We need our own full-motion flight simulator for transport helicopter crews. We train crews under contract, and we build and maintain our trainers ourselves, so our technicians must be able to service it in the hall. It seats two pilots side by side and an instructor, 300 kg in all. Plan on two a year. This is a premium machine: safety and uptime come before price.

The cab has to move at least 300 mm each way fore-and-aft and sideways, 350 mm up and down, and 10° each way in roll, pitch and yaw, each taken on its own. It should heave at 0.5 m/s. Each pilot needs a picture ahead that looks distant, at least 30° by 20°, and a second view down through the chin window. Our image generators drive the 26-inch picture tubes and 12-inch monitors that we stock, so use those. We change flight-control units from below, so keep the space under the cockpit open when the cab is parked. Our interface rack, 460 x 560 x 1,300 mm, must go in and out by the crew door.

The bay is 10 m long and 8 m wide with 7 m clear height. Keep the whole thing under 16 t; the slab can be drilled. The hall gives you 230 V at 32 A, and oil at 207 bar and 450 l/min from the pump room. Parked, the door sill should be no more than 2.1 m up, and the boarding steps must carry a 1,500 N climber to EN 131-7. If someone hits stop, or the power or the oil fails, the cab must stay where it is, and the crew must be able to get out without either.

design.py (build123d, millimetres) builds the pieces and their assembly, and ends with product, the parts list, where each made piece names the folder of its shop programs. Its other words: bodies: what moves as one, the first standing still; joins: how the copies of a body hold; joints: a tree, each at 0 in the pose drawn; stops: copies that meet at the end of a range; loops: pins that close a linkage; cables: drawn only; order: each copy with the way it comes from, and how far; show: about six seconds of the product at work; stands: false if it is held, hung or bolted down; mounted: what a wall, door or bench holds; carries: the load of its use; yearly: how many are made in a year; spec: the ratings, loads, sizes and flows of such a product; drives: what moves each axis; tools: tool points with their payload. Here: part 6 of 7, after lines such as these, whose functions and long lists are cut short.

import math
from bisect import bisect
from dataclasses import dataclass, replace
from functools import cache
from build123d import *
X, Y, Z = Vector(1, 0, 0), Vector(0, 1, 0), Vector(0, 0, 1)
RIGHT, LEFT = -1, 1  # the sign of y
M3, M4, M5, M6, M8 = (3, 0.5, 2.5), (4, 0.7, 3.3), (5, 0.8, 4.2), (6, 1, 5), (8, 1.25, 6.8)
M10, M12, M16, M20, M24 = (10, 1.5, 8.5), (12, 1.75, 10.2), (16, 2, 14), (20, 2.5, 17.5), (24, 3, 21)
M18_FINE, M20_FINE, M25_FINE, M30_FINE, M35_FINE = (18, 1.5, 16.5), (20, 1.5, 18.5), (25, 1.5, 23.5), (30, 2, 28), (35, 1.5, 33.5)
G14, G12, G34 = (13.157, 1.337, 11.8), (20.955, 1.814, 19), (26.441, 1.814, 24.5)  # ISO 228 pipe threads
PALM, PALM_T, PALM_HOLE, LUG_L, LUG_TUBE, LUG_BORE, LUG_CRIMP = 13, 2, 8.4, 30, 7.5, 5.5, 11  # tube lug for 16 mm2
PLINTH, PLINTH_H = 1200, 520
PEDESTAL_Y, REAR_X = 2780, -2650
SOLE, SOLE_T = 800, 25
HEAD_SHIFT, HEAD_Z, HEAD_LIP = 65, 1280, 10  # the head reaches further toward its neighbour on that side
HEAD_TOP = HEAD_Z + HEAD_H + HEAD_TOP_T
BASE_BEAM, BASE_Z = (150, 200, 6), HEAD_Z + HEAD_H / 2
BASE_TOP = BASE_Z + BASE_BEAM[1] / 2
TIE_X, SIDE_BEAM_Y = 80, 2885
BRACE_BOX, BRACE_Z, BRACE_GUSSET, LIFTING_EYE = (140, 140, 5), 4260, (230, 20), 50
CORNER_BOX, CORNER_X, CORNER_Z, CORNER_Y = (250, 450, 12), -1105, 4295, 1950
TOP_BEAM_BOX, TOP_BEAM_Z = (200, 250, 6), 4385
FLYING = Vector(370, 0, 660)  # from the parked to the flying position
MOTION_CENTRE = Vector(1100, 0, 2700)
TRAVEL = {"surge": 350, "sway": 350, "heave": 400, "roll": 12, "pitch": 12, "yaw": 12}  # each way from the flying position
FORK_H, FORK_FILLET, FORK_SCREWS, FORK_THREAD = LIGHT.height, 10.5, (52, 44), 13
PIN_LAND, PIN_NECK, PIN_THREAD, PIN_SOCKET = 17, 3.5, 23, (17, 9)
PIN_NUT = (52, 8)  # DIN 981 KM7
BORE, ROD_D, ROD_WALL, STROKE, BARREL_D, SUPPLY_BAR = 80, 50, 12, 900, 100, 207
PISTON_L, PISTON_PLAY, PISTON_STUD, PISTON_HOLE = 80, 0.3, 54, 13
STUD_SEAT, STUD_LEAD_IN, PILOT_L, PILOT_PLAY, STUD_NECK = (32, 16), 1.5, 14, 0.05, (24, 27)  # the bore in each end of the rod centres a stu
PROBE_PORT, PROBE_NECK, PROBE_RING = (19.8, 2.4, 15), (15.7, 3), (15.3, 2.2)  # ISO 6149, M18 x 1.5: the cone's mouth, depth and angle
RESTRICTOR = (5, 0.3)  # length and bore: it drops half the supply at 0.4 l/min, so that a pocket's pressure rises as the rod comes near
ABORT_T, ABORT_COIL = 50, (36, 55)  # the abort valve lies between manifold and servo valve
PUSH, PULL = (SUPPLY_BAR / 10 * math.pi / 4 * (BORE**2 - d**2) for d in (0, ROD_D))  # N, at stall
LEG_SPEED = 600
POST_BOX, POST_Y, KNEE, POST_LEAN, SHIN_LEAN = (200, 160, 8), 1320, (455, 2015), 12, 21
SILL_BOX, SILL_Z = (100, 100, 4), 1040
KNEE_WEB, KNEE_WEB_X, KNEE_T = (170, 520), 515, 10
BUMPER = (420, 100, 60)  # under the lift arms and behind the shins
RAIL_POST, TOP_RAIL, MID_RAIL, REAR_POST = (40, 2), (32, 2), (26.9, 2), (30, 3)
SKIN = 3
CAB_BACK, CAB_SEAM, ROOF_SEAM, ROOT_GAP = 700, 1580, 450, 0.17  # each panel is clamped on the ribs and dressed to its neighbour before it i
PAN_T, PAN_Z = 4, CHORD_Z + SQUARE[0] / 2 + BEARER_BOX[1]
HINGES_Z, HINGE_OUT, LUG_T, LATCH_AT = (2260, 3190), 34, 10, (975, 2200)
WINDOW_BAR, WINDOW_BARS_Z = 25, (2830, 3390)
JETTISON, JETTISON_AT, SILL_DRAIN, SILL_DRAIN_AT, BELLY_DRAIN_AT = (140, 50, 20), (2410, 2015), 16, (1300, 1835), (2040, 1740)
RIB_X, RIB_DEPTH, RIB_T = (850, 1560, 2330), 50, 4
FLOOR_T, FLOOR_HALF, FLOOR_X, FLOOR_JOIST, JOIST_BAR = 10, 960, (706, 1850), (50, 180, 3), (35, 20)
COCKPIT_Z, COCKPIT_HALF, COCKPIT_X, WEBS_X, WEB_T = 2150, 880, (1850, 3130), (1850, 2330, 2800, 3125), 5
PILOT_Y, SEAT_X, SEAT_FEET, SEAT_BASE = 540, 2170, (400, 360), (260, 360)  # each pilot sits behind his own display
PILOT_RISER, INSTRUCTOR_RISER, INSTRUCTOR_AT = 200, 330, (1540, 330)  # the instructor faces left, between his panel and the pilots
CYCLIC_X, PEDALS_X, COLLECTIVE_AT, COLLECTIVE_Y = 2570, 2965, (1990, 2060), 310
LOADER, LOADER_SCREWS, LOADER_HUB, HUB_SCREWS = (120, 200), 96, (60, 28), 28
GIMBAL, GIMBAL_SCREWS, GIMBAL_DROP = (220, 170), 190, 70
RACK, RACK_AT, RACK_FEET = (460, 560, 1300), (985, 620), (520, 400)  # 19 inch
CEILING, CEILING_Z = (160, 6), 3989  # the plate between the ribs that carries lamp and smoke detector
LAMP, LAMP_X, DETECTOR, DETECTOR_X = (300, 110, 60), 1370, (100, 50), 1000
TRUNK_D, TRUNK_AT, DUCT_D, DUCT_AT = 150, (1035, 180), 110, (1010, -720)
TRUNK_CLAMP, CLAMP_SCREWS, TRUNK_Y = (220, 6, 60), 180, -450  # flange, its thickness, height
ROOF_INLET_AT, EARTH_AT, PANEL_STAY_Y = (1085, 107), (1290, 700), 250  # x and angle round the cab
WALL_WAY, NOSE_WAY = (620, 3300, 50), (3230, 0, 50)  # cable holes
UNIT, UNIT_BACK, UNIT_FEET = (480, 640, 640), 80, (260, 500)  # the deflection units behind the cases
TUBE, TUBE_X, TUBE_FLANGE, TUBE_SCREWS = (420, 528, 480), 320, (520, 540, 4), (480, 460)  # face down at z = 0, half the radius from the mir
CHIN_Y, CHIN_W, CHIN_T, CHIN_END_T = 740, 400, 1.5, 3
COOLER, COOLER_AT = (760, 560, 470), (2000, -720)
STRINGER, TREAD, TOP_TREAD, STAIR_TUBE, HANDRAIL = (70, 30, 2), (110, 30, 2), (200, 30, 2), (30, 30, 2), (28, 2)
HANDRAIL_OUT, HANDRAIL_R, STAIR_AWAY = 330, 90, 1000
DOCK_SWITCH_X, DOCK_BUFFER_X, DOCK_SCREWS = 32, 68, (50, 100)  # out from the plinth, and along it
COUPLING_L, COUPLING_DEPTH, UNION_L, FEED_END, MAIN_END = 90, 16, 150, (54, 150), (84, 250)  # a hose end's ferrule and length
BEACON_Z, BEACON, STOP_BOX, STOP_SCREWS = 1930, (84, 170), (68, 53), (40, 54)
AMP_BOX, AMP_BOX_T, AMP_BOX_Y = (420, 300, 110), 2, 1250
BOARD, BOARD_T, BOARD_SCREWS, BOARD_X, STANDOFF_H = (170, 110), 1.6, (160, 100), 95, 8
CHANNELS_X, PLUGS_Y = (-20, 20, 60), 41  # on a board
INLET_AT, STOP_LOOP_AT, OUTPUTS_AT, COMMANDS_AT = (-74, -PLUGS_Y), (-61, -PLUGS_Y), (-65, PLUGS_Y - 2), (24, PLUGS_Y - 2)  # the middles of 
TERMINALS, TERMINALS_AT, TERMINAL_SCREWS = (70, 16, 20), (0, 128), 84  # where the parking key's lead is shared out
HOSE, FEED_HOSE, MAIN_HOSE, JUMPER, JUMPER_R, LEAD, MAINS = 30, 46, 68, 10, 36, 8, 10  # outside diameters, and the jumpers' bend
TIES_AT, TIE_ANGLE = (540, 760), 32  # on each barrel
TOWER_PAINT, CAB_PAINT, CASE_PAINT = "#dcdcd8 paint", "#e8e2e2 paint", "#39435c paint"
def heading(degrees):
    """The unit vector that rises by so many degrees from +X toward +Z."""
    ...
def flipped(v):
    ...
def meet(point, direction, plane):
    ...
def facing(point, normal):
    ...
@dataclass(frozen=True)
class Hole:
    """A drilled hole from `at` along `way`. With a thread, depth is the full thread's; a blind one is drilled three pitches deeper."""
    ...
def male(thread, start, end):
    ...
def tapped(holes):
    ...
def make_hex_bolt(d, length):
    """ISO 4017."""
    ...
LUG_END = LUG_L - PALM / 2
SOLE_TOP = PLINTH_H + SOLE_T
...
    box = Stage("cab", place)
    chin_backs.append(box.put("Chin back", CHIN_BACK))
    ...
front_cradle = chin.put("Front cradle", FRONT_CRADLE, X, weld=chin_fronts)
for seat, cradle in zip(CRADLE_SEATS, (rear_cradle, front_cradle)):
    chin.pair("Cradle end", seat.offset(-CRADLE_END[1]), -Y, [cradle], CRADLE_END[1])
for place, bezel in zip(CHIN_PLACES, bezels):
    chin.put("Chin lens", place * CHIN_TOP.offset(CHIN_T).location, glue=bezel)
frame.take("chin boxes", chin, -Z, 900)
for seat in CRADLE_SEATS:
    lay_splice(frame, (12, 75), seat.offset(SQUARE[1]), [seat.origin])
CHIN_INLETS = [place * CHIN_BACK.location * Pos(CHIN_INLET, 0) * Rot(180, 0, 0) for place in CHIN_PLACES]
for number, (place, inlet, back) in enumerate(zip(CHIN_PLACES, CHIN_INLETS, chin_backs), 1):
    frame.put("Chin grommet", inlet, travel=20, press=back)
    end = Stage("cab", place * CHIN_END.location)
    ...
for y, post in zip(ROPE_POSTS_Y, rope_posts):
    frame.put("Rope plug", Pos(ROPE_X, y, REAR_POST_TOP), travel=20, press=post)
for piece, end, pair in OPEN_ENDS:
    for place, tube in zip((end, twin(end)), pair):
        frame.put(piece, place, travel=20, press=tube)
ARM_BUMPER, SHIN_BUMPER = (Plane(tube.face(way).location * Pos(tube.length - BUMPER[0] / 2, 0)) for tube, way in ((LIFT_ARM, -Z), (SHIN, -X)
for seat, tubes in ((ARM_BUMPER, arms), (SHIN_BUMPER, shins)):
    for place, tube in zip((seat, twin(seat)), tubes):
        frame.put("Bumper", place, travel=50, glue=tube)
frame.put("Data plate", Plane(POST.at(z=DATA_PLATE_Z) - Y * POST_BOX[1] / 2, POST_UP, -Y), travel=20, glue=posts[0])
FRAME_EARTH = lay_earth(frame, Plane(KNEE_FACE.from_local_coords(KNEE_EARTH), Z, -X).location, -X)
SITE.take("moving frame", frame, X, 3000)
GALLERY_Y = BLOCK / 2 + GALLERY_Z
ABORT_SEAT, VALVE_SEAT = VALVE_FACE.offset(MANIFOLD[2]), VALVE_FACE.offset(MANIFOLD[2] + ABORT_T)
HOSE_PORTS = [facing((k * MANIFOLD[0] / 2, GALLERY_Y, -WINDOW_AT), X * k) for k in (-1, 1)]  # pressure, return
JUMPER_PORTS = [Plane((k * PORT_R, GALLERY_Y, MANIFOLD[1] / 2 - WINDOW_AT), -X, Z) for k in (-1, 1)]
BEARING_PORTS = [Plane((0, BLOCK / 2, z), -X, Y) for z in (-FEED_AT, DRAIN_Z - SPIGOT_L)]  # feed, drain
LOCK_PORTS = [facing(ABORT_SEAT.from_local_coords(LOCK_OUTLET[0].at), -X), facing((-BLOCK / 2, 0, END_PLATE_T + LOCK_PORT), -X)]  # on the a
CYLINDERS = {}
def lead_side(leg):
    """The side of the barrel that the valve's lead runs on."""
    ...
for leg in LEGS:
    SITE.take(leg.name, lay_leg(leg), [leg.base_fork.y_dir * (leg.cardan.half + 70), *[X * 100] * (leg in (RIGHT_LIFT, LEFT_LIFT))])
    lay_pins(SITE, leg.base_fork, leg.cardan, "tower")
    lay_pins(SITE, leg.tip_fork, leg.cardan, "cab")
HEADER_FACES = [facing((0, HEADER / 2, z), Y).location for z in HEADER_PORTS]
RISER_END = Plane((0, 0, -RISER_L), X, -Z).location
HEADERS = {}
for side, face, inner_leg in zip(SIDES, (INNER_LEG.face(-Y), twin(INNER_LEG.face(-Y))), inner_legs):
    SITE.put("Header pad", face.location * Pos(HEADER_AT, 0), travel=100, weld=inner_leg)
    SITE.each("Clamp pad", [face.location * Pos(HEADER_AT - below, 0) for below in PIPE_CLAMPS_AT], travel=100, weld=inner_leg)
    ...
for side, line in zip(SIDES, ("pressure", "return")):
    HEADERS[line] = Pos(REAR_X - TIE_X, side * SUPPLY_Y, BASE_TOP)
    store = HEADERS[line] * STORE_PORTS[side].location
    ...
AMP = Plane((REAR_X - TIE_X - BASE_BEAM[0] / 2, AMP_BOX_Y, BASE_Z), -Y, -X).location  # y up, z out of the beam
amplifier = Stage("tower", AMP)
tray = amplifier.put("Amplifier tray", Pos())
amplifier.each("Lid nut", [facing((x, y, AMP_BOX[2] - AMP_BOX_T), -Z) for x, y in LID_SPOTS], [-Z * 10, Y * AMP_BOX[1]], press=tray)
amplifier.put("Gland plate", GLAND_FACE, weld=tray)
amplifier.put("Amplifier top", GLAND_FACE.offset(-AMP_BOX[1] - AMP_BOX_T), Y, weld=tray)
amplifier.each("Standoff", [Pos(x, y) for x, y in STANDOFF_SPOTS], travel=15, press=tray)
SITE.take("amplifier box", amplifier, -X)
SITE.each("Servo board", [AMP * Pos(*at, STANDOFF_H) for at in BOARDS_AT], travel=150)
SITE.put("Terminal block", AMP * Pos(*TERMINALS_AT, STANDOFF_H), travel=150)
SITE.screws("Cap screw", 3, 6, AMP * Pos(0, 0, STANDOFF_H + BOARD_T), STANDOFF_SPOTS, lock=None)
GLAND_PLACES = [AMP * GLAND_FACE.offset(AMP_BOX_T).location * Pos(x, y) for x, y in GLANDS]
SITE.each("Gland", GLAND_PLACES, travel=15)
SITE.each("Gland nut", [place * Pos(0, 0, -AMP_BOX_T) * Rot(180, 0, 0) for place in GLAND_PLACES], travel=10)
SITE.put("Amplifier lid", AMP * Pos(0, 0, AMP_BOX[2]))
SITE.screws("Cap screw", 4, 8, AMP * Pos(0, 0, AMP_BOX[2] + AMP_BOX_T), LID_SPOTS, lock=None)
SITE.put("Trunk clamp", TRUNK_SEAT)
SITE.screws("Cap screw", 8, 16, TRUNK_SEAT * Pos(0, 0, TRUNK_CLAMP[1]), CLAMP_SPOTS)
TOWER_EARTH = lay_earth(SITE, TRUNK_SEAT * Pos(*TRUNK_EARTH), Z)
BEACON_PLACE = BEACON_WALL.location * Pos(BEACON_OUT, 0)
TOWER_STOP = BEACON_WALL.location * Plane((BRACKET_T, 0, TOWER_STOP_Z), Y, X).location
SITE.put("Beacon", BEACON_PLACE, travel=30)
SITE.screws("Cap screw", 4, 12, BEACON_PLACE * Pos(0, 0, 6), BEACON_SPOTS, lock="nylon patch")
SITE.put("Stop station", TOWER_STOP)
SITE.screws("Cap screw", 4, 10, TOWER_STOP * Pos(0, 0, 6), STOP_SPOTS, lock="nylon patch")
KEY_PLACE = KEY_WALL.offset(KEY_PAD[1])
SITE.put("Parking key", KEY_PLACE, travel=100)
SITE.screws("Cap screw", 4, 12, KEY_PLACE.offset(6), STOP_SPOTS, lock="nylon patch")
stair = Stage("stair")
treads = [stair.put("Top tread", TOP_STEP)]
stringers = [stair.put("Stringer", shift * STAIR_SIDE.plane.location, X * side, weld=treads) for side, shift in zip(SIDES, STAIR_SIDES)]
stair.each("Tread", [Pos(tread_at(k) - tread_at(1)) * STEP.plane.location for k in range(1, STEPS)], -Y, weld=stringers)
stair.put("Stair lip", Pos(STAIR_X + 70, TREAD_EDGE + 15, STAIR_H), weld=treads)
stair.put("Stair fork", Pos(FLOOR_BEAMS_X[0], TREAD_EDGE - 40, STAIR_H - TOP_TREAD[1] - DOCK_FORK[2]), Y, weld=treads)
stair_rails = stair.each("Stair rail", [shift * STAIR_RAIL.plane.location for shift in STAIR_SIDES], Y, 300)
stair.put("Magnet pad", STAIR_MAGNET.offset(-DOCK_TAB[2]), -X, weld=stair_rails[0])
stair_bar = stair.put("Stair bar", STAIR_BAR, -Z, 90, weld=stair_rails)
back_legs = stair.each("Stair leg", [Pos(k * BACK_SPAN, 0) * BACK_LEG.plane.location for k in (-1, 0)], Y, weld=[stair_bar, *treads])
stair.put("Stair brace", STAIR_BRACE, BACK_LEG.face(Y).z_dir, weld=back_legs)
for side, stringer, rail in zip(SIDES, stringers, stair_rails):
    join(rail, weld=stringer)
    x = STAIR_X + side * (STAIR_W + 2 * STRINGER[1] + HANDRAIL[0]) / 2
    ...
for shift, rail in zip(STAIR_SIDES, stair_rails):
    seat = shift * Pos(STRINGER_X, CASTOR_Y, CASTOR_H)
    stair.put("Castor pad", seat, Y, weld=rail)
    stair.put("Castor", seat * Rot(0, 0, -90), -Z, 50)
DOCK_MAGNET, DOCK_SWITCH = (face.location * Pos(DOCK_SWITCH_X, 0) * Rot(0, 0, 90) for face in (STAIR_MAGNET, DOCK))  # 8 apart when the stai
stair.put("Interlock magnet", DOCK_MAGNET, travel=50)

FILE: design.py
stair.screws("Cap screw", 4, 25, DOCK_MAGNET * Pos(0, 0, 16), SWITCH_SPOTS)
SITE.put("Dock bracket", DOCK, X, 50)
SITE.screws("Cap screw", 8, 25, DOCK.location * Plane((DOCK_ANGLE.thickness, 0, 0), -Z, X).location, [(back, 0) for back in DOCK_SCREWS])
SITE.put("Dock buffer", DOCK.location * Pos(DOCK_BUFFER_X, 0), travel=20)
SITE.put("Interlock", DOCK_SWITCH, travel=50)
SITE.screws("Cap screw", 4, 20, DOCK_SWITCH * Pos(0, 0, 16), SWITCH_SPOTS)
SITE.take("stair", stair, -Y, 1000)


# ================================================================ pieces
STEEL, ALLOY, SHEET_STEEL = "structural steel S355", "alloy steel 42CrMo4", "steel DC01"
ALUMINIUM, SECTION, STAINLESS = "aluminium 5052-H32", "aluminium 6061-T6", "stainless steel 304"
GREY_PAINT, BLACK_PAINT = "#8d9296 paint", "black paint"


def made(material, finish, *names):
    return {name: {"folder": name.lower().replace(" ", "_"), "material": material, "finish": finish} for name in names}


def handed(*names):
    return [f"{hand} {name}" for name in names for hand in ("Right", "Left")]


def bought(name, material, finish, grams, **more):
    return {"bought": name, "material": material, "finish": finish, "grams": grams, **more}


BEARING_NAME, LOADER_NAME = "greased taper roller bearing 33205, bore 25, outside 52, width 22", "control loading actuator, brushless motor with planetary gearbox, 48 V, 60 N m"
KEEL_BEARING_NAME = "greased taper roller bearing 33207, bore 35, outside 72, width 28"
GIMBAL_NAME, LATCH_NAME = "two-axis cyclic control loading actuator, 48 V, 120 N m", "heavy quarter-turn door latch with 12 mm square spindle, lever handle and spring detent"
PIECES = {
    **made(STEEL, TOWER_PAINT, "Sole plate", "Anchor pad", "Corner splay", "Middle splay", "Head floor", "Head side", "Head end", "Head top", "Tie beam", "Side beam", "Keel beam",
           "Base diagonal", "Seat plate", "Foot plate", "Leg cap", "Brace gusset", "Corner plate", "Corner box", "Top beam", "Beacon bracket", "Key pad", "Trunk bracket", *handed("outer leg", "inner leg", "rear brace")),
    **made(STEEL, TOWER_PAINT, "Pad", "Keel tower stub", "Keel frame stub", "Sway tower stub", *handed("top tower stub", "top frame stub", "lift tower stub", "lift frame stub")),
    **made(STEEL, TOWER_PAINT, "Sway horn", "Horn cap", "Horn brace", "Horn strut"),
    **made(STEEL, TOWER_PAINT, "Back post", "Back shin", "Post cap", "Cross beam", "Sill beam", "Lift arm", "Arm cap", "Knee web", "Knee plate", "King post", "Outrigger", "Nose post",
           "Hanger", "Chin stay", "Front strut", "Roof brace", "Heel gusset", "Saddle gusset", "Strut gusset", "Roof cheek", "Rear cradle", "Front cradle", "Bearer", "Bearer sleeve", "Roof deck",
           "Step web", "Rail post", "Corner post", "End post", "Rope foot", "Rope post", "Top rail", "Knee rail", *handed("upper chord", "lower chord", "diagonal", "roof beam", "roof stay"),
           *(f"{name} {k + 1}" for name, tubes in (("Floor beam", FLOOR_BEAMS), ("Plan brace", PLAN_BRACES), ("Roof joist", ROOF_JOISTS)) for k in range(len(tubes)))),
    **made(STEEL, TOWER_PAINT, "Waist beam", "Back beam", "Roof fin", "Splice bush", "Display boss", "Corner foot", "Cradle end", "Cradle sleeve", "Knee brace", "Head gusset", "Cheek rib", "Post strap"),
    **made(STEEL, TOWER_PAINT, "Extension foot", "Extension tube", "Extension head"),
    **made(STEEL, TOWER_PAINT, "Barrel", "Lift barrel", "Port block", "Cap plate", "Head plate", "Header", "Pressure header", "Return header", "Header pad", "Clamp pad", "Amplifier tray", "Amplifier top", "Gland plate", "Amplifier lid"),
    **made(STEEL, "zinc steel", "Manifold", "Port cover", "Feed pipe", "Lift feed pipe", "Riser pipe", "Cap plug", "Rod flange"),
    **made(ALLOY, TOWER_PAINT, "Fork", "Keel fork"),
    **made(ALLOY, "blackened steel", "Spider", "Keel spider", "Trunnion pin", "Keel pin", "Piston"),
    **made("hardened shaft steel", "chrome", "Long rod", "Lift rod"),
    **made("phosphor bronze", "phosphor bronze", "Bearing tube"),
    **made(ALUMINIUM, CAB_PAINT, "Belly pan", "Roof skin", "Door", "Rear wall", "Rear rib", "Front rib", "Cockpit rib", "Ceiling plate", "Front frame", "Nose cone", "Cab lug", "Door lug", "Door stop",
           "Latch stile", "Hinge stile", "Door rail", "Switch pad", "Hatch cover",
           "Vent shell", "Vent cheek", "Vent baffle", "Latch side skin", "Hinge side skin", "Left rear skin", *handed("front skin")),
    **made(ALUMINIUM, GREY_PAINT, "Vent grille", "Cabin floor", "Deck web", "Cockpit deck", "Loader bracket", "Console side", "Panel stay", "Splitter cradle"),
    **made(ALUMINIUM, BLACK_PAINT, "Console top", "Instrument panel", "Data plate"),
    **made(STAINLESS, STAINLESS, "Latch striker", "Pin shim", "Splice shim"),
    **made(STEEL, BLACK_PAINT, "Cyclic stick", "Collective lever", "Rudder bar", "Pedal"),
    **made(STEEL, GREY_PAINT, "Door step", "Step rail"),
    **made(SECTION, GREY_PAINT, "Floor joist", "Joist bar"),
    **made(ALUMINIUM, CASE_PAINT, "Case frame", "Case upper back", "Case top", "Case cover", "Case cleat", "Case upper side", "Case shelf", "Case lower front", "Case lower side", "Hood rib",
           "Case strap", "Case trim", "Hood back", "Hood shell", "Hood cheek", *handed("window blank")),
    **made(SHEET_STEEL, TOWER_PAINT, "Chin back", "Chin cheek", "Chin front", "Chin bezel", "Chin end"),
    **made(STEEL, TOWER_PAINT, "Chin cleat"),
    **made(STEEL, TOWER_PAINT, "Stringer", "Tread", "Top tread", "Stair rail", "Stair bar", "Stair leg", "Stair brace", "Handrail", "Stair lip", "Castor pad", "Magnet pad",
           "Stair fork", "Handrail stay", "Dock bracket"),
    **made("acrylic", "clear", "Windscreen"),
    **made("FR4", "green", "Servo board"),
    **{name: {"bought": f"{standard} {name.split()[2].rstrip(',')}"} for name in PLACES for kind, standard in (("Cap screw", "ISO4762"), ("Hex bolt", "ISO4017")) if name.startswith(kind)},
    "Set screw M6x10, thread lock": {"bought": "ISO4026 M6x10"},
    "Set screw M8x10, thread lock": {"bought": "ISO4026 M8x10"},
    "Hinge pin": {"bought": "ISO2338 10x24"},
    "Hatch nut": {"bought": "CLINCH M6"},
    "Lid nut": {"bought": "CLINCH M4"},
    "Spring pin": bought("slotted spring pin ISO 8752 6 x 30, heavy duty, 26.04 kN", "spring steel", "oiled spring steel", 4),
    "Earth lug": bought("bare ring terminal 16 mm2, M8", "copper, tinned", "tin", 4.5),
    "Trunk clamp": bought("split flange clamp for conduit 150", "PA6", "black plastic", 700),
    **{f"{name} grommet": bought(f"rubber grommet for a {hole} mm hole, {hole} x {bore}, {wall} mm panel", "rubber", "black rubber", round(hole / 6), flexible=True) for name, (hole, bore, wall) in GROMMETS.items()},
    "Standoff": {"bought": "STANDOFF M3x8"},
    "Spigot ring": {"bought": "ORING 72x4", "material": "rubber NBR"},
    "Back-up ring": bought("split back-up ring 73.6 x 80 x 1.5, ISO 3601-4 type T2, PTFE, 400 bar", "PTFE", "white plastic", 2.5, flexible=True),
    "Nose ring": {"bought": "ORING 66x2", "material": "rubber NBR"},
    "Stud ring": {"bought": "ORING 28x2.5", "material": "rubber NBR"},
    "Restrictor": bought("orifice screw M4 x 5, bore 0.3, with locking patch", "brass", "brass", 0.5, threads=[male(M4, 0, -RESTRICTOR[0])]),
    "Rod lock": bought("spring-applied rod lock with guide bush for rod 50, holds 75 kN both ways, freed by 100 to 210 bar", "steel", TOWER_PAINT, 16_000, threads=tapped(LOCK_INLET)),
    "Lead bush": bought("slit rubber cable insert 14 x 12 for cable 8", "rubber NBR", "black rubber", 6),
    "Lead tie": bought("cable tie 7.6 x 450", "PA6", "black plastic", 6, flexible=True),
    "Window ring": {"bought": "ORING 72x3", "material": "rubber NBR"},
    "Probe ring": {"bought": "ORING 15.3x2.2", "material": "rubber NBR"},
    "Plinth": bought("precast concrete footing 1200 x 1200 x 520 with eight M24 and two M8 sockets", "concrete", "#c9ccc6 paint", 1_720_000),
    "Bearing cup": bought(BEARING_NAME, "bearing steel 100Cr6", "ground steel", 70),
    "Bearing cone": bought(BEARING_NAME, "bearing steel 100Cr6", "ground steel", 150),
    "Keel bearing cup": bought(KEEL_BEARING_NAME, "bearing steel 100Cr6", "ground steel", 170),
    "Keel bearing cone": bought(KEEL_BEARING_NAME, "bearing steel 100Cr6", "ground steel", 360),
    "Trunnion nut": bought("bearing lock nut DIN 981 KM7, M35 x 1.5", "steel", "zinc steel", 60, threads=tapped([Hole((0, 0, 0), Z, PIN_NUT[1], thread=M35_FINE)])),
    "Piston ring": bought("split piston ring 80 x 3, cast iron", "cast iron", "cast iron", 16, flexible=True),
    "Rod seal": bought("hydraulic rod seal 50 x 60 x 7, polyurethane u-cup, 400 bar", "TPU", "blue plastic", 5),
    "Wiper": bought("rod wiper 50 x 58 x 5 / 7, NBR", "rubber NBR", "black rubber", 3),
    "Length probe": bought("magnetostrictive position sensor, 900 mm, 24 V, 0 to 10 V, 350 bar", STAINLESS, STAINLESS, 750, threads=[male(M18_FINE, PROBE_NECK[1], 22)]),
    "Probe magnet": bought("position magnet ring 33 x 13.5 x 8, two holes on 23.8", "ferrite", "black plastic", 14),
    "Magnet spacer": bought("non-magnetic spacer 33 x 13.5 x 5 for a position magnet", "aluminium", "aluminium", 9),

    "Guide band": bought("split piston guide band 80 x 77 x 15, bronze-filled PTFE", "PTFE", "brown plastic", 16, flexible=True),
    "Grease nipple": bought("angled grease nipple DIN 71412 C, M6", "steel", "zinc steel", 8, threads=[male(M6, 0, -5.5)]),
    "Abort valve": bought("motion-base abort valve, sandwich ISO 10372-06-05, 210 bar, 24 V 4 W pilot with run and park coils and hand override: isolating poppets, flow limiter, "
                          "two port reliefs, parking throttle, rod lock port", "steel", "zinc steel", 6200, threads=tapped(LOCK_OUTLET)),
    "Servo valve": bought("two-stage servo valve ISO 10372-06-05, 230 l/min, 210 bar, 7.5 mA series coils, with pressure-difference sensor", "aluminium", GREY_PAINT, 3500),
    "Pipe fitting": bought("cutting-ring stud coupling 20S, G1/2, 400 bar", "steel", "zinc steel", 150, threads=[male(G12, 0, -14)]),
    "Riser fitting": bought("cutting-ring flange coupling 35L, ISO 6162-1 DN32, with O-ring, 250 bar", "steel", "zinc steel", 950),
    "Riser union": bought("cutting-ring union 35L with swivel nut and crimped ferrule, DN31, 250 bar", "steel", "zinc steel", 1200),
    "Feed hose end": bought("hose flange ISO 6162-1 DN32 with split clamp, O-ring and crimped ferrule, 280 bar", "steel", "zinc steel", 1400),
    "Main hose end": bought("hose flange ISO 6162-2 DN51 with split clamp, O-ring and crimped ferrule, 350 bar", "steel", "zinc steel", 6000),
    "Pipe clamp": bought("pipe clamp DIN 3015-1 for pipe 35, two halves with cover plate", "aluminium", "aluminium", 260),
    "Accumulator clamp": bought("band clamp 229 for an accumulator, with weld-on foot", "steel", TOWER_PAINT, 2200),
    "Hose fitting": bought("hose stud G3/4 with 24 degree cone, swivel nut and crimped ferrule, DN19, 250 bar", "steel", "zinc steel", 330, threads=[male(G34, 0, -16)]),
    "Jumper fitting": bought("hose stud G1/4 with 24 degree cone, swivel nut and crimped ferrule, DN5, 400 bar", "steel", "zinc steel", 45, threads=[male(G14, 0, -12)]),
    "Port plug": bought("blanking plug G1/4 with soft seal, 400 bar", "steel", "zinc steel", 18, threads=[male(G14, 0, -12)]),
    "Accumulator": bought("bladder accumulator 50 l, 330 bar, with safety valve and standpipe 35", "steel", BLACK_PAINT, 120_000),
    "Gland": bought("compression gland M20 x 1.5 for cable to 10 mm", "PA6", "light grey plastic", 12, threads=[male(M20_FINE, 0, -9)]),
    "Gland nut": bought("thin nut M20 x 1.5, spanner 24", "brass", "nickel", 5, threads=tapped([Hole((0, 0, 0), Z, 3, thread=M20_FINE)])),
    "Beacon": bought("flashing beacon 24 V 5 W, red", "PC", "red plastic", 350),
    "Stop station": bought("mushroom stop button in a box, two channels, 24 V 3 A", "ABS", "yellow plastic", 140),
    "Parking key": bought("key switch in a box, spring return from both sides, two channels, 24 V 3 A", "ABS", "light grey plastic", 170),
    "Terminal block": bought("plug-in terminal block, 10 ways, 24 V 6 A, with screw flanges", "PA6", "green plastic", 30),
    "Interlock": bought("non-contact safety switch 24 V, two contacts that its magnet closes", "PBT", "black plastic", 40),
    "Interlock magnet": bought("coded magnet for a non-contact safety switch, acts at 15 mm", "PBT", "black plastic", 30),
    "Fan": bought("axial fan 120 x 120 x 38, 24 V 6 W", "PBT", "black plastic", 260),
    "Cabin lamp": bought("dimmable LED cabin lamp and emergency light with 3 h battery, 24 V 8 W", "PC", "white plastic", 700),
    "Smoke detector": bought("optical smoke detector with sounder, relay contact and standby battery, 24 V 1 W", "ABS", "white plastic", 180),
    "Escape ladder": bought("wire escape ladder 4.5 m for 450 kg, in a box on its anchor plate", "steel", "#c0281e paint", 7500),
    "Latch body": bought(LATCH_NAME, STAINLESS, STAINLESS, 65, threads=[male(M25_FINE, 0, -LATCH_DEPTH)]),
    "Latch handle": bought(LATCH_NAME, STAINLESS, STAINLESS, 330, threads=tapped(SPINDLE_HOLE)),
    "Latch nut": bought("thin nut M25 x 1.5, spanner 32", "steel", "zinc steel", 12, threads=tapped([Hole((0, 0, 0), Z, LATCH_NUT_T, thread=M25_FINE)])),
    "Latch cam": bought("cranked latch cam 84 x 30 x 8, with 12 mm square hole", "steel", "zinc steel", 180),
    "Inside lever": bought("inside lever for a door latch, with 12 mm square socket", STAINLESS, STAINLESS, 130),
    "Peephole": bought("round sight glass 76 mm, tinted acrylic", "acrylic", "black plastic", 90),
    "Loader case": bought(LOADER_NAME, "aluminium", BLACK_PAINT, 7000, threads=tapped(LOADER_HOLES)),
    "Loader output": bought(LOADER_NAME, "steel", "steel", 1100, threads=tapped(HUB_HOLES)),
    "Gimbal case": bought(GIMBAL_NAME, "aluminium", BLACK_PAINT, 15_000, threads=tapped(GIMBAL_HOLES)),
    "Gimbal ring": bought(GIMBAL_NAME, "steel", "steel", 2500),
    "Gimbal socket": bought(GIMBAL_NAME, "steel", "steel", 1000),
    "Cyclic grip": bought("helicopter cyclic grip with trim and radio switches", "PA6", "black plastic", 380),
    "Collective grip": bought("helicopter collective grip with switch box", "PA6", "black plastic", 520),
    "Instrument cluster": bought("simulated flight instruments, twelve dials on one plate, 28 V 60 W", "aluminium", BLACK_PAINT, 9000),
    "Control head": bought("radio and engine control head, 146 mm, 28 V 15 W", "aluminium", BLACK_PAINT, 3000),
    "Seat": bought("low pilot's seat on rails, with harness and 48 V shaker", "aluminium", "#3c4438 paint", 32_000),
    "Instructor seat": bought("crew seat on rails, with harness and 48 V shaker", "aluminium", "#3c4438 paint", 32_000),
    "Rack": bought("19 inch interface rack with instructor's panel, loader amplifiers, 28 V 8 A and 48 V 60 A supplies, stop relay with two 48 V contactors, main switch, 30 mA residual-current breaker and fuses, 230 V 6500 W", "steel", GREY_PAINT, 130_000),
    "Picture tube": bought("26 inch colour picture tube with yoke, in a flanged shield", "glass", BLACK_PAINT, 27_000),
    "Deflection unit": bought("deflection, video and high-voltage unit for a 26 inch tube, with fan, 230 V 300 W", "steel", "#b8bcc4 paint", 28_000, threads=tapped(UNIT_HOLES)),
    "Chin monitor": bought("12 inch CRT monitor, 230 V 80 W", "steel", BLACK_PAINT, 9000, threads=tapped(CHIN_MONITOR_HOLES)),
    "Bellows": bought("square light bellows, rubberised cloth", "rubber CR", "black rubber", 900),
    "Spherical mirror": bought("concave mirror 926 x 620, R 1400, on a foam-cored back", "glass", "chrome", 16_000, threads=tapped(MIRROR_HOLES)),
    "Beam splitter": bought("half-silvered glass plate 760 x 948 x 8", "glass", "clear", 14_400),
    "Chin lens": bought("off-axis collimating Fresnel lens 400 x 330 x 6, focal length 490", "acrylic", "clear", 940),
    "Cooler": bought("rooftop air conditioner, 230 V 1500 W", "steel", "#b8bcc4 paint", 48_000, threads=tapped(COOLER_HOLES)),
    **{f"{name} plug": bought(f"ribbed end cap for tube {d} x {wall}", "TPE", "light grey plastic", round(d / 6))
       for name, (d, wall) in (("Rail", RAIL_POST), ("Rope", REAR_POST), ("Knee rail", MID_RAIL), ("Top rail", TOP_RAIL), ("Handrail", HANDRAIL))},
    "Castor": bought("swivel castor 100 x 32, polyurethane on cast iron, M12 x 25, wheel and swivel brake, 150 kg", "steel", "zinc steel", 1100, threads=[male(M12, 0, CASTOR_PAD[2])]),
    "Dock buffer": bought("stop buffer 30 x 40 with stud M6 x 10", "PA6", "black plastic", 40, threads=[male(M6, 0, -10)]),
    "Bumper": bought("self-adhesive safety bumper 420 x 100 x 60, normally closed contact chain, 24 V", "PU foam", "black rubber", 900),
    "Door seal": bought("door edge seal 21 x 4, by the metre", "rubber EPDM", "light grey rubber", 380),
    "Jettison handle": bought("dummy door jettison handle, from the helicopter's spares", "aluminium", BLACK_PAINT, 200),
    "Drain plug": bought(f"blanking plug for a {SILL_DRAIN} mm hole", "PA6", "grey plastic", 3),
    **{name: bought(f"cover strip {WINDOW_BAR} x {SKIN}, by the metre", "rubber EPDM", "black rubber", 55) for name in handed("window bar", "upper window bar")},
    "Light boot": bought("light boot, sewn from padded rubberised cloth", "rubber CR", "black rubber", 900),
}
PIECES["Plinth"]["threads"] = tapped(PLINTH_SOCKETS)
PIECES["Cap screw M4x20, stainless, thread lock"].update(material=STAINLESS, finish=STAINLESS)
for piece, threads in {
        "Fork": tapped(FORK_THREADS), "Trunnion pin": [male(M35_FINE, PIN_LAND + PIN_NECK, PIN_LENGTH)], "Piston": [male(M30_FINE, PISTON_L + STUD_NECK[0], PISTON_TIP), *tapped(PISTON_HOLES)],
        **{name: tapped([*rod_threads(tube), LOCK_SCREW_HOLE]) for name, tube in (("Long rod", LONG_ROD), ("Lift rod", LIFT_ROD))},
        "Rod flange": [male(M30_FINE, -STUD_NECK[0], -PISTON_STUD), *tapped(FLANGE_HOLES)]}.items():
    PIECES[piece]["threads"] = threads


# ================================================================ motion
def hinge(name, on, moves, at, axis, limits, **more):
    return {"name": name, "type": "hinge", "on": on, "moves": moves, "at": at, "axis": axis, "range": list(limits), **more}


def flight(surge=0, sway=0, heave=0, roll=0, pitch=0, yaw=0):
    """What each leg must do to hold the cab so, measured from the flying position."""
    pose = Pos(MOTION_CENTRE + FLYING + Vector(surge, sway, heave)) * Rot(roll, pitch, yaw) * Pos(-MOTION_CENTRE)
    return {f"{leg.name}.slide": round(((pose * Pos(leg.tip)).position - leg.base).length - (leg.tip - leg.base).length, 1) for leg in LEGS}


def leg_range(leg):
    """The controller's limits: from parked to the ends of the cab's travel. In flight a piston stays 55 from its stops, outside the cushions; it enters one to park."""
    # The controller also keeps the six legs together within the cab's travel; each has a range of its own here
    strokes = [0, *(flight(**{name: k * travel})[f"{leg.name}.slide"] for name, travel in TRAVEL.items() for k in (-1, 1))]
    return [max(10 * math.floor(min(strokes) / 10), -leg.out), min(10 * math.ceil(max(strokes) / 10), leg.stroke - leg.out)]


JOINTS, LOOPS, DRIVES = [], [], []
SWIVEL = (-45, 45)  # a rod twists freely in its barrel; it is given the range of the joints
for leg in LEGS:
    tower_spider, barrel, rod, frame_spider = (f"{leg.name} {part}" for part in ("tower spider", "barrel", "rod", "frame spider"))
    upright_pin = leg.frame(leg.base).y_dir
    JOINTS += [hinge(f"{leg.name} tower pitch", "tower", tower_spider, leg.base, leg.level_pin, SWIVEL),
               hinge(f"{leg.name} tower yaw", tower_spider, barrel, leg.base, upright_pin, SWIVEL),
               {"name": leg.name, "type": "turn-slide", "on": barrel, "moves": rod, "at": leg.base, "axis": leg.axis, "range": {"slide": leg_range(leg), "turn": list(SWIVEL)},
                "after": {"stair": STAIR_AWAY}},
               hinge(f"{leg.name} frame yaw", rod, frame_spider, leg.tip, upright_pin, SWIVEL)]
    if leg is KEEL:
        JOINTS.append(hinge(f"{leg.name} frame pitch", frame_spider, "cab", leg.tip, leg.level_pin, SWIVEL))
    else:
        LOOPS += [{"between": [frame_spider, "cab"], "at": leg.tip + leg.level_pin * k * (leg.cardan.seat + leg.cardan.shoulder) / 2, "axis": leg.level_pin} for k in (-1, 1)]
    stall = PUSH if leg is KEEL else PULL  # the keel leg carries the cab by pushing, on its piston's whole face; a servo valve needs a third of the pressure at full speed
    DRIVES.append({"joint": f"{leg.name}.slide", "by": [CYLINDERS[leg.name]["barrel"], CYLINDERS[leg.name]["piston"]],
                   "rated": round(2 / 3 * stall, -2), "peak": round(stall, -2), "speed": LEG_SPEED, "brake": True})
for name, on, at, axis, limits, unit in CONTROLS:
    JOINTS.append(hinge(name, on, name, at, axis, limits))
    DRIVES.append({"joint": name, "by": unit, "rated": 120 if "cyclic" in name else 60, "peak": 200 if "cyclic" in name else 120, "speed": 120})
JOINTS += [hinge("door", "cab", "door", HINGES[0].origin, DOOR_AXIS, (0, DOOR_SWING), holds_by="hand", after={"latch": -90}),
           hinge("latch", "door", "latch", LATCH.origin, LATCH.z_dir, (-90, 0), holds_by=latch),
           {"name": "stair", "type": "slide", "on": "tower", "moves": "stair", "at": tread_at(1), "axis": -Y, "range": [0, STAIR_AWAY], "loose": True}]  # it is tilted on to its castors and wheeled off


def sticks(collective=0, pitch=0, roll=0, pedals=0):
    return {f"{who} {name}": value for who in ("pilot", "co-pilot") for name, value in (("collective", collective), ("cyclic pitch", pitch), ("cyclic roll", roll), ("pedals", pedals))}


SHOW = [{"move": {"stair": STAIR_AWAY}, "seconds": 0.6},
        {"move": {**flight(), **sticks(collective=-6)}, "seconds": 1.1},
        {"move": {**flight(heave=TRAVEL["heave"]), **sticks(collective=-12)}, "seconds": 1},
        {"move": {**flight(surge=100, pitch=8), **sticks(pitch=10)}, "seconds": 1.1},
        {"move": {**flight(sway=100, roll=-8, yaw=5), **sticks(roll=-10, pedals=15)}, "seconds": 1},
        {"move": {**flight(sway=-100, roll=8, yaw=-5), **sticks(roll=10, pedals=-15)}, "seconds": 1.3},
        {"move": {**flight(*-FLYING), **sticks()}, "seconds": 1.2}]


# ================================================================ hoses and cables
def cable(d, *runs, bend=2000, finish="black rubber"):
    """runs: a body's name, then the corners that lie on it. Each corner is rounded, over `bend` at most."""
    corners, body = [], None
    for item in runs:
        if isinstance(item, str):
            body = item
        else:
            corners.append((body, Vector(item)))
    points = []
    for k, ((first, a), (second, b)) in enumerate(zip(corners, corners[1:])):
        way, length, starts, ends = (b - a).normalized(), (b - a).length, k == 0, k == len(corners) - 2
        cut = min(bend, length if starts or ends else length / 2)
        near, far = 0 if starts else cut, length if ends else length - cut
        points += [[first, a + way * near, way]] + [[second, a + way * far, way]] * (far - near > 1)
    return {"d": d, "finish": finish, "through": points}


def out_of(place, *distances):
    """Points on a port's axis."""
    return [(located(place) * Pos(0, 0, distance)).position for distance in distances]


def on_leg(leg, *points):
    return [leg.cylinder.from_local_coords(point) for point in points]


def on_head(leg, *points):
    return on_leg(leg, *(leg.head.position + Vector(point) for point in points))


def sided(side, *points):
    """Points given for the right side."""
    return [Vector(point) if side == RIGHT else flipped(Vector(point)) for point in points]


HOSE_BENDS = {  # for the right side: the header's port, then the loops to the valve's outer and to its inner side
    "lift": (0, [(-80, -2330, 2600), (300, -2080, 2650)], [(-1130, -2080, 2500), (-1000, -1600, 2450)]),
    "top": (2, [(200, -2150, 3200), (620, -1800, 3600)], [(-1250, -1950, 3050), (-700, -1350, 2950), (-130, -1150, 3700)]),
    "sway": (1, [(-50, -1950, 3500), (100, -1300, 3000), (-130, -330, 3600)], [(-1350, -1850, 2700), (-600, -1000, 2500), (-600, -200, 2900), (-560, -170, 3700)]),
    "keel": (1, [(350, -2050, 2900), (150, -1500, 2150), (-430, -750, 2450)], [(-1250, -1900, 2500), (-1050, -900, 2300), (-690, 0, 2650), (-510, 520, 2350)]),
}
CABLES = []
LEG_SUPPLY = ((RIGHT_LIFT, RIGHT, "lift"), (RIGHT_TOP, RIGHT, "top"), (SWAY, RIGHT, "sway"), (KEEL, LEFT, "keel"), (LEFT_TOP, LEFT, "top"), (LEFT_LIFT, LEFT, "lift"))
for leg, side, kind in LEG_SUPPLY:
    axes, barrel = leg.cylinder.location * leg.head, f"{leg.name} barrel"
    port, *loops = HOSE_BENDS[kind]
    for line, valve_port, loop in zip(("pressure", "return"), HOSE_PORTS, loops[::-side]):
        CABLES.append(cable(HOSE, "tower", *out_of(HEADERS[side, line] * HEADER_FACES[port], HOSE_END, HOSE_END + 170), *sided(side, *loop),
                            barrel, *out_of(axes * valve_port.location, HOSE_END + 170, HOSE_END)))
    for start, end in zip(JUMPER_PORTS, BEARING_PORTS):
        x, y, z = start.origin.X, GALLERY_Y + 2 * JUMPER_R, end.origin.Z
        turn = [(x, GALLERY_Y, z + 2 * JUMPER_R), (x, y, z + 2 * JUMPER_R), (0, y, z)]
        CABLES.append(cable(JUMPER, barrel, *on_head(leg, *out_of(start, JUMPER_END), *turn, *out_of(end, JUMPER_END)), bend=JUMPER_R))
    outlet, inlet = (out_of(port, JUMPER_END, JUMPER_END + JUMPER_R + 4) for port in LOCK_PORTS)
    CABLES.append(cable(JUMPER, barrel, *on_head(leg, *outlet, (inlet[1].X, outlet[1].Y, inlet[1].Z), *inlet[::-1]), bend=JUMPER_R))

for line, x, z in (("pressure", -1350, 200), ("return", -1500, 100)):
    start = out_of(HEADERS[line] * PUMP_PORT.location, MAIN_END[1], MAIN_END[1] + 700)
    CABLES.append(cable(MAIN_HOSE, "tower", *start, *((start[1].X - run, start[1].Y, MAIN_HOSE / 2 + 1) for run in (0, 700)), bend=700))  # to the pump room
    for side, port in zip(SIDES, FEED_PORTS):
        start = out_of(HEADERS[line] * port.location, FEED_END[1], FEED_END[1] + 380 + 40 * side)
        foot = out_of(HEADERS[side, line] * RISER_END, UNION_L + 150, UNION_L)
        drop = foot[0] + Vector(-260, side * 60, -300)
        CABLES.append(cable(FEED_HOSE, "tower", *start, (start[1].X + 60, start[1].Y + side * 60, z + 150), (x, side * 1200, z), (drop.X, drop.Y, z + 150), drop, *foot))

# Supply rails. Oil: 207 bar, 450 l/min, through the pump room's 3 micron filter and check valve to the pressure header, whose accumulator gives 17 l for peaks.
# Each servo valve has a pressure and a return hose, which also feed its leg's rod bearings and, through the abort valve, its rod lock.
# 24 V 3 A from the motion cabinet to the two servo boards, each with a 2 A fuse: each drives three servo valves (7.5 mA) and the run coils of three abort valves (0.17 A),
# and supplies and reads three length probes (100 mA). They also light the beacon (0.2 A).
# The stop loop runs from the boards through the tower's stop button and the switch that finds the stair stowed at the plinth, and by the trunk through the cab's button,
# the switch that finds the door shut, and the four bumpers that feel the tie beam. The motion cabinet opens it when a leg lags its command by 50, or enters a cushion in flight.
# When it opens, or the power or the oil fails, the cab stops and stays where it is: the pump stops, the rack's contactors cut the control loaders, each abort valve shuts both ports
# of its leg and vents its lock, and all six legs are clamped 0.3 s later. Port reliefs limit each leg to its peak force: the sway leg's push to 63 kN.
# Nothing parks the cab by itself. After a flight the motion cabinet sets it down, at 30 mm/s over the last 200. After a stop an attendant, who sees the tie beam, holds the parking key:
# turned right, it runs the pump and feeds the six park coils (1 A) through the bumpers' second channel, which frees the locks and opens the throttles. The top legs are drawn in
# at 30 mm/s, the cab's weight closes the keel leg at 20 and opens the lift legs at 15, and the sway leg floats. Letting go, or a touch on a bumper, clamps them again.
# Turned left, it bridges the bumpers and has the motion cabinet lift the cab at 15 mm/s. Without power or oil the crew leave by the escape ladder.
# 230 V 32 A with its earth and the data lines reach the rack by the trunk; tower, frame and cab each have an earth lead. From the rack's breaker and fuses:
# 48 V 60 A to the six control loaders and the seat shakers, 28 V 8 A to the instruments, 24 V to the fan, the cabin lamp and the smoke detector,
# whose contact rings at the motion cabinet, and 230 V with video to the four displays (4 A) and the cooler (7 A).
# Leads are tied to the steelwork every 300, hoses have whip checks and the ropes swaged ends; none of these is drawn
BRACE_INSIDE, UNDER_BEAM = REAR_BRACE.face(Y), BASE_Z - BASE_BEAM[1] / 2 - LEAD / 2 - 1
KEEL_TOP = BASE_TOP + LEAD / 2 + 1


def plug(board, x, y):
    """Up from a socket on one of the boards to above them."""
    return [(AMP * Pos(BOARDS_AT[board][0] + x, BOARDS_AT[board][1] + y, z)).position for z in (STANDOFF_H + BOARD_T + 10, AMP_BOX[2] - 22)]


def terminal(way):
    return [(AMP * Pos(TERMINALS_AT[0] + 28 - 7 * way, TERMINALS_AT[1], z)).position for z in (STANDOFF_H + TERMINALS[2], AMP_BOX[2] - 22)]


def from_plug(gland, socket):
    return [*socket, *out_of(GLAND_PLACES[gland], -55, -2, 30)]


def along_tower(gland, side, lane):
    """From a gland of the amplifier box, under the rear beam to one of its ends."""
    below, = out_of(GLAND_PLACES[gland], 110 + 10 * lane + 60 * (side == LEFT))
    x = REAR_X - TIE_X + 11 * lane - 50
    return [below, (x, below.Y + side * 60, below.Z), (x, AMP_BOX_Y + side * 420, UNDER_BEAM), (x, side * (TIE_END - 130), UNDER_BEAM)]


def up_brace(side, lane):
    """On from the rear beam, up the brace and under the corner box."""
    shift, off = BRACE_INSIDE.y_dir * (11 * lane - 30), BRACE_INSIDE.z_dir * (BRACE_BOX[1] / 2 + LEAD / 2 + 1)
    y = 11 * lane - 2120
    return sided(side, (REAR_X + 120 + 11 * lane, 130 - TIE_END, UNDER_BEAM), (REAR_X + 260 + 11 * lane, 130 - TIE_END, HEAD_TOP + 80), REAR_BRACE.at(z=1900) + off + shift, REAR_BRACE.at(z=3800) + off + shift, (-1300, y, 4020), (-1000, y + 60, 4030))


LEAD_LOOPS = {"lift": [(-760, -2100, 3800)], "top": [(-880, -1900, 4000), (-800, -1850, 4380)], "sway": [(-860, -1880, 3900), (-600, -1620, 3940), (-785, -1536, 4062)]}
for number, (leg, side, kind) in enumerate(LEG_SUPPLY):
    for k in (0, 1):  # to the valve, to the probe
        gland, lane = 8 * k + 7 - number - 2 * (number > 2), 2 * (number % 3) + k
        if leg is KEEL:
            below, = out_of(GLAND_PLACES[gland], 230 + 12 * k)
            route = [below, (REAR_X + 80, below.Y, below.Z), (REAR_X + 80, 120, below.Z), (REAR_X + 80, 82 + 10 * k, BASE_Z), (-2370, 82 + 10 * k, BASE_Z), (-2270, 110 + 10 * k, 1600), (-1820, 220, 1750 + 30 * k)]
        else:
            route = along_tower(gland, side, lane) + up_brace(side, lane) + [point + Z * 12 * k for point in sided(side, *LEAD_LOOPS[kind])]
        x, tied = lead_side(leg), heading(TIE_ANGLE) * (BARREL_D + LEAD + 0.2) / 2
        if k:
            end = [(-130, 140, 180), (170, 140, 150), (170, 0, FORK_H + 6), (20, 0, FORK_H + 6)] if x < 0 else [(170, 0, FORK_H + 6), (20, 0, FORK_H + 6)]
        else:
            end = [(x * 130, 60, 330), (x * tied.Z, tied.X, TIES_AT[0] - 100), (x * tied.Z, tied.X, TIES_AT[1] + 100), *(leg.head.position + VALVE_SEAT.from_local_coords((0, y, 80)) for y in (-170, -58))]
        socket = plug(number < 3, CHANNELS_X[2 - number % 3] + 18 * k - 9, -PLUGS_Y)
        CABLES.append(cable(LEAD, "tower", *from_plug(gland, socket), *route, f"{leg.name} barrel", *on_leg(leg, *end), bend=90))
    # two more cores of the valve's lead run from the board's abort output, and on from the valve's plug to the abort valve's coil
    CABLES.append(cable(3, "tower", *plug(number < 3, *OUTPUTS_AT), *plug(number < 3, CHANNELS_X[2 - number % 3] - 9, -PLUGS_Y)[::-1], bend=30))
    # and two from the terminal block to its park coil
    CABLES.append(cable(3, "tower", *terminal(1 + number), *plug(number < 3, CHANNELS_X[2 - number % 3] - 9, -PLUGS_Y)[::-1], bend=30))
    link = ((11, -45, 80), (60, -45, 80), (60, -95, -ABORT_T / 2), (ABORT_COIL[0] / 2, -95, -ABORT_T / 2))
    CABLES.append(cable(5, f"{leg.name} barrel", *on_head(leg, *map(VALVE_SEAT.from_local_coords, link)), bend=30))

TOWER_LEADS = ((3, plug(1, *OUTPUTS_AT), out_of(BEACON_PLACE * facing((0, 0, 25), -Y).location, 130, 34)),
               (11, plug(1, *STOP_LOOP_AT), out_of(TOWER_STOP * Plane((0, 0, 14), Y, -X).location, 130, 34)),
               (16, terminal(0), out_of(KEY_PLACE.location * Plane((0, 0, 26), Y, -X).location, 130, 34)))
CABLES += [cable(3, "tower", *terminal(way), *plug(0, *socket)[::-1], bend=30) for way, socket in ((7, INLET_AT), (8, STOP_LOOP_AT))]
for lane, (gland, socket, end) in enumerate(TOWER_LEADS, 6):
    y = 11 * (lane - 6) - SIDE_BEAM_Y
    CABLES.append(cable(LEAD, "tower", *from_plug(gland, socket), *along_tower(gland, RIGHT, lane), (REAR_X + 500 + y + SIDE_BEAM_Y, 130 - TIE_END, UNDER_BEAM), (REAR_X + 600, -2780, KEEL_TOP + 40), (REAR_X + 800, y, KEEL_TOP),
                        (-620, y, KEEL_TOP), (-560, y, end[0].Z), *end, bend=90))
for gland, socket in ((4, INLET_AT), (12, COMMANDS_AT)):  # supply and commands from the motion cabinet
    start = GLAND_PLACES[gland].position
    CABLES.append(cable(MAINS, "tower", *from_plug(gland, plug(1, *socket)), (start.X, start.Y, 6), (REAR_X - PLINTH / 2, start.Y + gland * 4, 6), bend=200))
CABLES += [cable(6, "tower", *plug(0, *socket), *plug(1, *socket)[::-1], bend=40) for socket in (INLET_AT, STOP_LOOP_AT, OUTPUTS_AT, COMMANDS_AT)]  # looped on to the other board

RACK_SIDE, RACK_BACK, RACK_TOP = RACK_AT[1] - (RACK_FEET[0] - 50) / 2, RACK_AT[0] - RACK[0] / 2, FLOOR_Z + RACK[2]
TRUNK_TOP = TRUNK_SEAT.position + Z * TRUNK_CLAMP[2]
OVER_BEAM = TOP_BEAM_Z + TOP_BEAM_BOX[1] / 2 + 50
CABLES.append(cable(40, "tower", (REAR_X - PLINTH / 2, 2050, 21), (-2450, 2050, 21), (-2450, 2100, 900), (-2400, 2450, 1700), *sided(LEFT, REAR_BRACE.at(z=2100) + Y * 130, REAR_BRACE.at(z=3700) + Y * 130), (-1330, 2250, OVER_BEAM),
                    (CORNER_X, 1700, OVER_BEAM), (CORNER_X, -100, OVER_BEAM), (TRUNK_TOP.X, TRUNK_TOP.Y, OVER_BEAM + 60), TRUNK_TOP, bend=170))
CABLES.append(cable(TRUNK_D, "tower", TRUNK_TOP, TRUNK_TOP - Z * 900, (TRUNK_TOP.X, -260, 1000), "cab", (*TRUNK_AT, 570), (*TRUNK_AT, FLOOR_Z + TRUNK_CLAMP[2]), bend=570))
CABLES.append(cable(DUCT_D, "tower", (700, 1900, 56), (1350, 1500, 56), (1520, -560, 56), "cab", (*DUCT_AT, 780), (*DUCT_AT, PAN_TOP + 40), bend=430))  # air from the hall's blower; it lies loose and pays out
CABLES.append(cable(DUCT_D, "cab", (COOLER_AT[0] - COOLER[0] / 2 - 15, -510, DECK_TOP + 350), *out_of(ROOF_INLET, 540, -20), bend=400))  # from the cooler


def earth_lead(body, lug, *rest):
    return cable(7, body, *((lug * Pos(LUG_END + x, 0, LUG_TUBE / 2)).position for x in (0, 25)), *rest, bend=60, finish="#9db52c plastic")


CABLES += [earth_lead("cab", CAB_EARTH, (RACK_AT[0] + RACK[0] / 2, EARTH_AT[1], FLOOR_Z + 25)),
           earth_lead("cab", FRAME_EARTH, (KNEE_WEB_X - 10, -1100, 2700), (CAB_BACK - 100, 12 - WALL_WAY[0], WALL_WAY[1]), (RACK_BACK + 60, 12 - WALL_WAY[0], WALL_WAY[1]),
                      (RACK_BACK + 60, 12 - WALL_WAY[0], 3100), (RACK_BACK + 60, RACK_SIDE, 3100)),
           earth_lead("tower", TOWER_EARTH, TRUNK_TOP + Vector(50, 130, 40), TRUNK_TOP + Vector(45, 40, 60), TRUNK_TOP + Vector(45, 40, 0))]
CABLES.append(cable(40, "cab", (*TRUNK_AT, FLOOR_Z + TRUNK_CLAMP[2]), (*TRUNK_AT, FLOOR_Z + 300), (TRUNK_AT[0], RACK_SIDE, FLOOR_Z + 300)))

WEB_Z, LANE_X, WALL_LANE = (FLOOR_UNDER + COCKPIT_UNDER) / 2, WEBS_X[0] + 45, FLOOR_HALF + 50


def by_wall(lane, z):
    """Out of the rack's left side to the wall, clear of the instructor's feet."""
    return [(RACK_AT[0] - lane, y, z) for y in (2 * RACK_AT[1] - RACK_SIDE, WALL_LANE + lane)]


UNDER_DECK = [run for y in PILOTS for run in (
    [(CYCLIC_X, 0, 0), (CYCLIC_X, y - math.copysign(GIMBAL[0] / 2, y), 0)], [(PEDALS_X, 0, 0), (PEDALS_X, y - math.copysign(LOADER[0] / 2 - 10, y), 0)])]
UNDER_DECK += [[(COLLECTIVE_AT[0], 0, 0), (COLLECTIVE_AT[0], 430, 0), (COLLECTIVE_AT[0], 450, 68), (COLLECTIVE_AT[0], COLLECTIVES[1].origin.Y - LOADER[1], 68)],
               [(2130, 0, 0), (2130, -420, 0), (COLLECTIVE_AT[0] + 50, -420, 68)]]
UNDER_DECK += [[(2900, 0, 0), (2900, 0, 330), (3030, 0, 500), (3030, 0, 900), (3040, y * 0.8, 900), (3050, y, 740), (2980, y, 740)] for y in (-CLUSTER_PITCH, CLUSTER_PITCH)]
UNDER_DECK += [[(2900, 0, 0), (2900, 0, 330), (3030, 0, 500), (3050, 0, 740), (2980, 0, 740)], [(2900, 0, 0), (2900, 0, 250), (2670, 0, 250), (2670, 0, 375)], [(2900, 0, 0), (2900, 0, 220), (2412, 0, 220), (2409, 0, 436)]]
LOOM, LOOM_Z = 32, PAN_Z - 90  # each chin display's leads hang in a conduit, with a loop that lets it down for service
LOOM_LOOP = [(NOSE_WAY[0], -20, 1400), (2850, -300, 1330), (2480, -450, 1420), (2480, -820, 1420), (2820, -820, 1270), (3150, -820, 1420), (3400, -CHIN_Y, 1230)]
for side, inlet in zip(SIDES, CHIN_INLETS):
    UNDER_DECK.append([(NOSE_WAY[0], 0, 0), (NOSE_WAY[0], side * 20, LOOM_Z - WEB_Z)])
    CABLES.append(cable(LOOM, "cab", (NOSE_WAY[0], side * 20, LOOM_Z), *sided(side, *LOOM_LOOP), *out_of(inlet, 200, 60), bend=130))
    CABLES.append(cable(LEAD, "cab", *out_of(inlet, 60, -49.5)))
for k, (turn, *rest) in enumerate(UNDER_DECK):
    dy, dz = 11 * (k % 3 - 1), 11 * (k // 3 - 2)
    lane = [*by_wall(dy, dz), (FLOOR_X[1] - 70 + dy, WALL_LANE + dy, dz), (FLOOR_X[1] - 70 + dy, 660 + dy, dz), (LANE_X + dy, 660 + dy, dz), (LANE_X + dy, dy, dz), (turn[0], dy, dz)]
    CABLES.append(cable(LEAD, "cab", *(Vector(point) + Z * WEB_Z for point in lane + [(x, y + dy * (abs(y) < 1) * 0.5, z + dz * (z == 0)) for x, y, z in rest]), bend=40))

RACK_FACE, SEAT_BACK = RACK_AT[0] + RACK[0] / 2, SEAT_BASE[0] / 2
for k, y in enumerate(PILOTS):
    x, z = COCKPIT_X[0] + 20 + 10 * k, COCKPIT_Z + LEAD / 2 + 1
    CABLES.append(cable(LEAD, "cab", *by_wall(10 * k, z), (x, WALL_LANE + 10 * k, z), (x, y, z), (SEAT_X - SEAT_BACK, y, z + 25), bend=40))

CABLES.append(cable(LEAD, "cab", *((x, 420, FLOOR_Z + 30) for x in (RACK_FACE, INSTRUCTOR_AT[0] - SEAT_BASE[1] / 2))))
CABLES += [cable(5, body, *points, bend=18) for body, points in GRIP_LEADS]  # the loaders pass the grips' switch lines through

ON_DECK = DECK_TOP + MAINS / 2 + 1
ROOF_LOADS = [out_of(place * SHELF.location * Plane((UNIT_X - UNIT[0] / 2, 0, 60), Y, -X).location, 120, 0) for place in CASE_PLACES]
CABLES += [cable(12, "cab", *((place * Pos(point)).position for point in (UNIT_FRONT, (TUBE_X, 0, AIR_Z), (TUBE_X, 0, TUBE[2]))), bend=120) for place in CASE_PLACES]
ROOF_LOADS.append(out_of(facing((COOLER_AT[0], COOLER_AT[1] + COOLER[1] / 2, DECK_TOP + 60), Y), 120, 0))
for k, end in enumerate(ROOF_LOADS):
    y, z = WALL_WAY[0] + 12 * (k % 2) - 6, WALL_WAY[1] + 12 * (k // 2) - 6
    x = CAB_BACK - 60 + 12 * (k // 2)
    CABLES.append(cable(MAINS, "cab", (RACK_AT[0], y, RACK_TOP), (RACK_AT[0], y, z), (x, y, z), (x, y, ON_DECK + 50), (1200, y + 24 * (k // 2), ON_DECK + 20), (1400, y + 24 * (k // 2) - 300, ON_DECK),
                        (end[0].X - 100, end[0].Y * 0.3, ON_DECK), *end, bend=60))
for x, side in ((LAMP_X, LAMP[1] / 2), (DETECTOR_X, DETECTOR[0] / 2)):
    foot, z = min(x, RACK_FACE - 40), CEILING_Z - 18
    CABLES.append(cable(5, "cab", (foot, 420, RACK_TOP), (foot, 420, z - 60), (x, 200, z), (x, side, z), bend=60))
FAN_AT = (VENT_PLACE * Pos(-4 - FAN[1] / 2, 0, FAN[0] / 2)).position
CABLES.append(cable(5, "cab", (1100, 500, RACK_TOP), (1100, 500, 3900), (FAN_AT.X, -500, 3880), (FAN_AT.X, FAN_AT.Y, 3600), FAN_AT, bend=100))
SWITCH_END, BY_RIB = DOOR_SWITCH.from_local_coords((-20, 0, 8)), RIB_X[0] + 18
CABLES.append(cable(5, "cab", (BY_RIB, RACK_SIDE, FLOOR_Z + 40), (BY_RIB, -950, FLOOR_Z + 20), (BY_RIB, SWITCH_END.Y + 20, LATCH_AT[1]), (BY_RIB, SWITCH_END.Y, LATCH_AT[1] + 120), SWITCH_END - Z * 60, SWITCH_END, bend=60))
POST_SIDE = -POST_Y - POST_BOX[1] / 2 - 20
CABLES.append(cable(12, "cab", (RACK_BACK + 40, RACK_SIDE, 3100), (RACK_BACK + 40, -WALL_WAY[0], 3100), (RACK_BACK + 40, -WALL_WAY[0], WALL_WAY[1]), (CAB_BACK - 100, -WALL_WAY[0], WALL_WAY[1]),
                    (POST.at(z=WALL_WAY[1]).X - 130, POST_SIDE, WALL_WAY[1]), (KNEE[0] - 120, POST_SIDE, KNEE[1]), (KNEE[0] - 20, POST_SIDE, KNEE[1] - 260),
                    *(ARM_BUMPER.origin + Vector(BUMPER[0] / 2 - 20, y, -15) for y in (POST_SIDE + POST_Y - 20, -BUMPER[1] / 2)), bend=60, finish="grey rubber"))
ARM_END_LEAD, SHIN_END_LEAD = ([seat.from_local_coords((-BUMPER[0] / 2 - x, 0, 15)) for x in (0, 50)] for seat in (ARM_BUMPER, SHIN_BUMPER))
SILL_LEAD = meet(SHIN.at(z=SILL_Z), SHIN_BUMPER.z_dir, SHIN_BUMPER.offset(15)) + Y * BUMPER[1] / 2
SILL_RUN = [SILL_LEAD, SILL_LEAD + Y * 90, SILL_LEAD + Y * 220 - SHIN_BUMPER.z_dir * 60]
CABLES += [cable(LEAD, "cab", *sided(side, *ARM_END_LEAD, *SHIN_END_LEAD[::-1]), bend=40, finish="grey rubber") for side in SIDES]
CABLES.append(cable(LEAD, "cab", *SILL_RUN, *sided(LEFT, *SILL_RUN[::-1]), bend=60, finish="grey rubber"))
DOCK_LEAD, HEAD_FRONT = (DOCK_SWITCH * Pos(0, 0, 8)).position + Z * 20, HEAD_PLATE[0] / 2 - HEAD_SHIFT + 15
STOP_INLET = out_of(TOWER_STOP * Plane((0, 0, 14), Y, X).location, 130, STOP_BOX[0] / 2)
CABLES.append(cable(5, "tower", DOCK_LEAD, *((x, DOCK_LEAD.Y, z) for x, z in ((DOCK_LEAD.X, 260), (PLINTH / 2 + 8, 340), (PLINTH / 2 + 8, SOLE_TOP + 8), (SOLE / 2, SOLE_TOP + 8),
                                                                              (HEAD_FRONT, HEAD_UNDER - 40), (HEAD_FRONT, HEAD_TOP + 60))), *STOP_INLET, bend=40))
CABLES += [cable(6, "cab", (ROPE_X, ROPE_POSTS_Y[0] - 20, z), (ROPE_X, ROPE_POSTS_Y[-1] + 20, z), finish="steel") for z in ROPES_Z]


def plain(value):
    """Vectors and tuples as lists."""
    if isinstance(value, dict):
        return {key: plain(item) for key, item in value.items()}
    if isinstance(value, (list, tuple, Vector)):
        return [plain(item) for item in value]
    return round(value, 6) if isinstance(value, float) else value


def placed(name, piece):
    return [place * piece for place in PLACES[name]]


if __name__ == "__main__":
    assembly = Compound(children=[
        *placed("Sole plate", make_sole_plate()),  # Sole plate
        *placed("Middle splay", make_middle_splay()),  # Middle splay
        *placed("Corner splay", make_corner_splay()),  # Corner splay
        *placed("Head floor", make_head_floor()),  # Head floor
        *placed("Head end", make_head_end()),  # Head end
        *placed("Head side", make_head_side()),  # Head side
        *placed("Head top", make_head_top()),  # Head top
        *placed("Plinth", make_plinth()),  # Plinth
        *placed("Anchor pad", make_anchor_pad()),  # Anchor pad
        *placed("Hex bolt M24x100", make_hex_bolt(24, 100)),  # Hex bolt M24x100
        *placed("Tie beam", make_tie_beam()),  # Tie beam
        *placed("Side beam", make_side_beam()),  # Side beam
        *placed("Keel beam", make_keel_beam()),  # Keel beam
        *placed("Base diagonal", make_base_diagonal()),  # Base diagonal
        *placed("Seat plate", make_seat_plate()),  # Seat plate
        *placed("Keel tower stub", make_keel_tower_stub()),  # Keel tower stub
        *placed("Pad", make_pad()),  # Pad
        *placed("Top beam", make_top_beam()),  # Top beam
        *placed("Corner plate", make_corner_plate()),  # Corner plate
        *placed("Corner box", make_corner_box()),  # Corner box
        *placed("Right outer leg", make_right_outer_leg()),  # Right outer leg
        *placed("Left outer leg", make_left_outer_leg()),  # Left outer leg
        *placed("Leg cap", make_leg_cap()),  # Leg cap
        *placed("Right inner leg", make_right_inner_leg()),  # Right inner leg
        *placed("Left inner leg", make_left_inner_leg()),  # Left inner leg
        *placed("Right top tower stub", make_right_top_tower_stub()),  # Right top tower stub
        *placed("Left top tower stub", make_left_top_tower_stub()),  # Left top tower stub
        *placed("Sway tower stub", make_sway_tower_stub()),  # Sway tower stub
        *placed("Horn cap", make_horn_cap()),  # Horn cap
        *placed("Right lift tower stub", make_right_lift_tower_stub()),  # Right lift tower stub
        *placed("Left lift tower stub", make_left_lift_tower_stub()),  # Left lift tower stub
        *placed("Trunk bracket", make_trunk_bracket()),  # Trunk bracket
        *placed("Beacon bracket", make_beacon_bracket()),  # Beacon bracket
        *placed("Key pad", make_key_pad()),  # Key pad
        *placed("Foot plate", make_foot_plate()),  # Foot plate
        *placed("Hex bolt M20x40", make_hex_bolt(20, 40)),  # Hex bolt M20x40
        *placed("Right rear brace", make_right_rear_brace()),  # Right rear brace
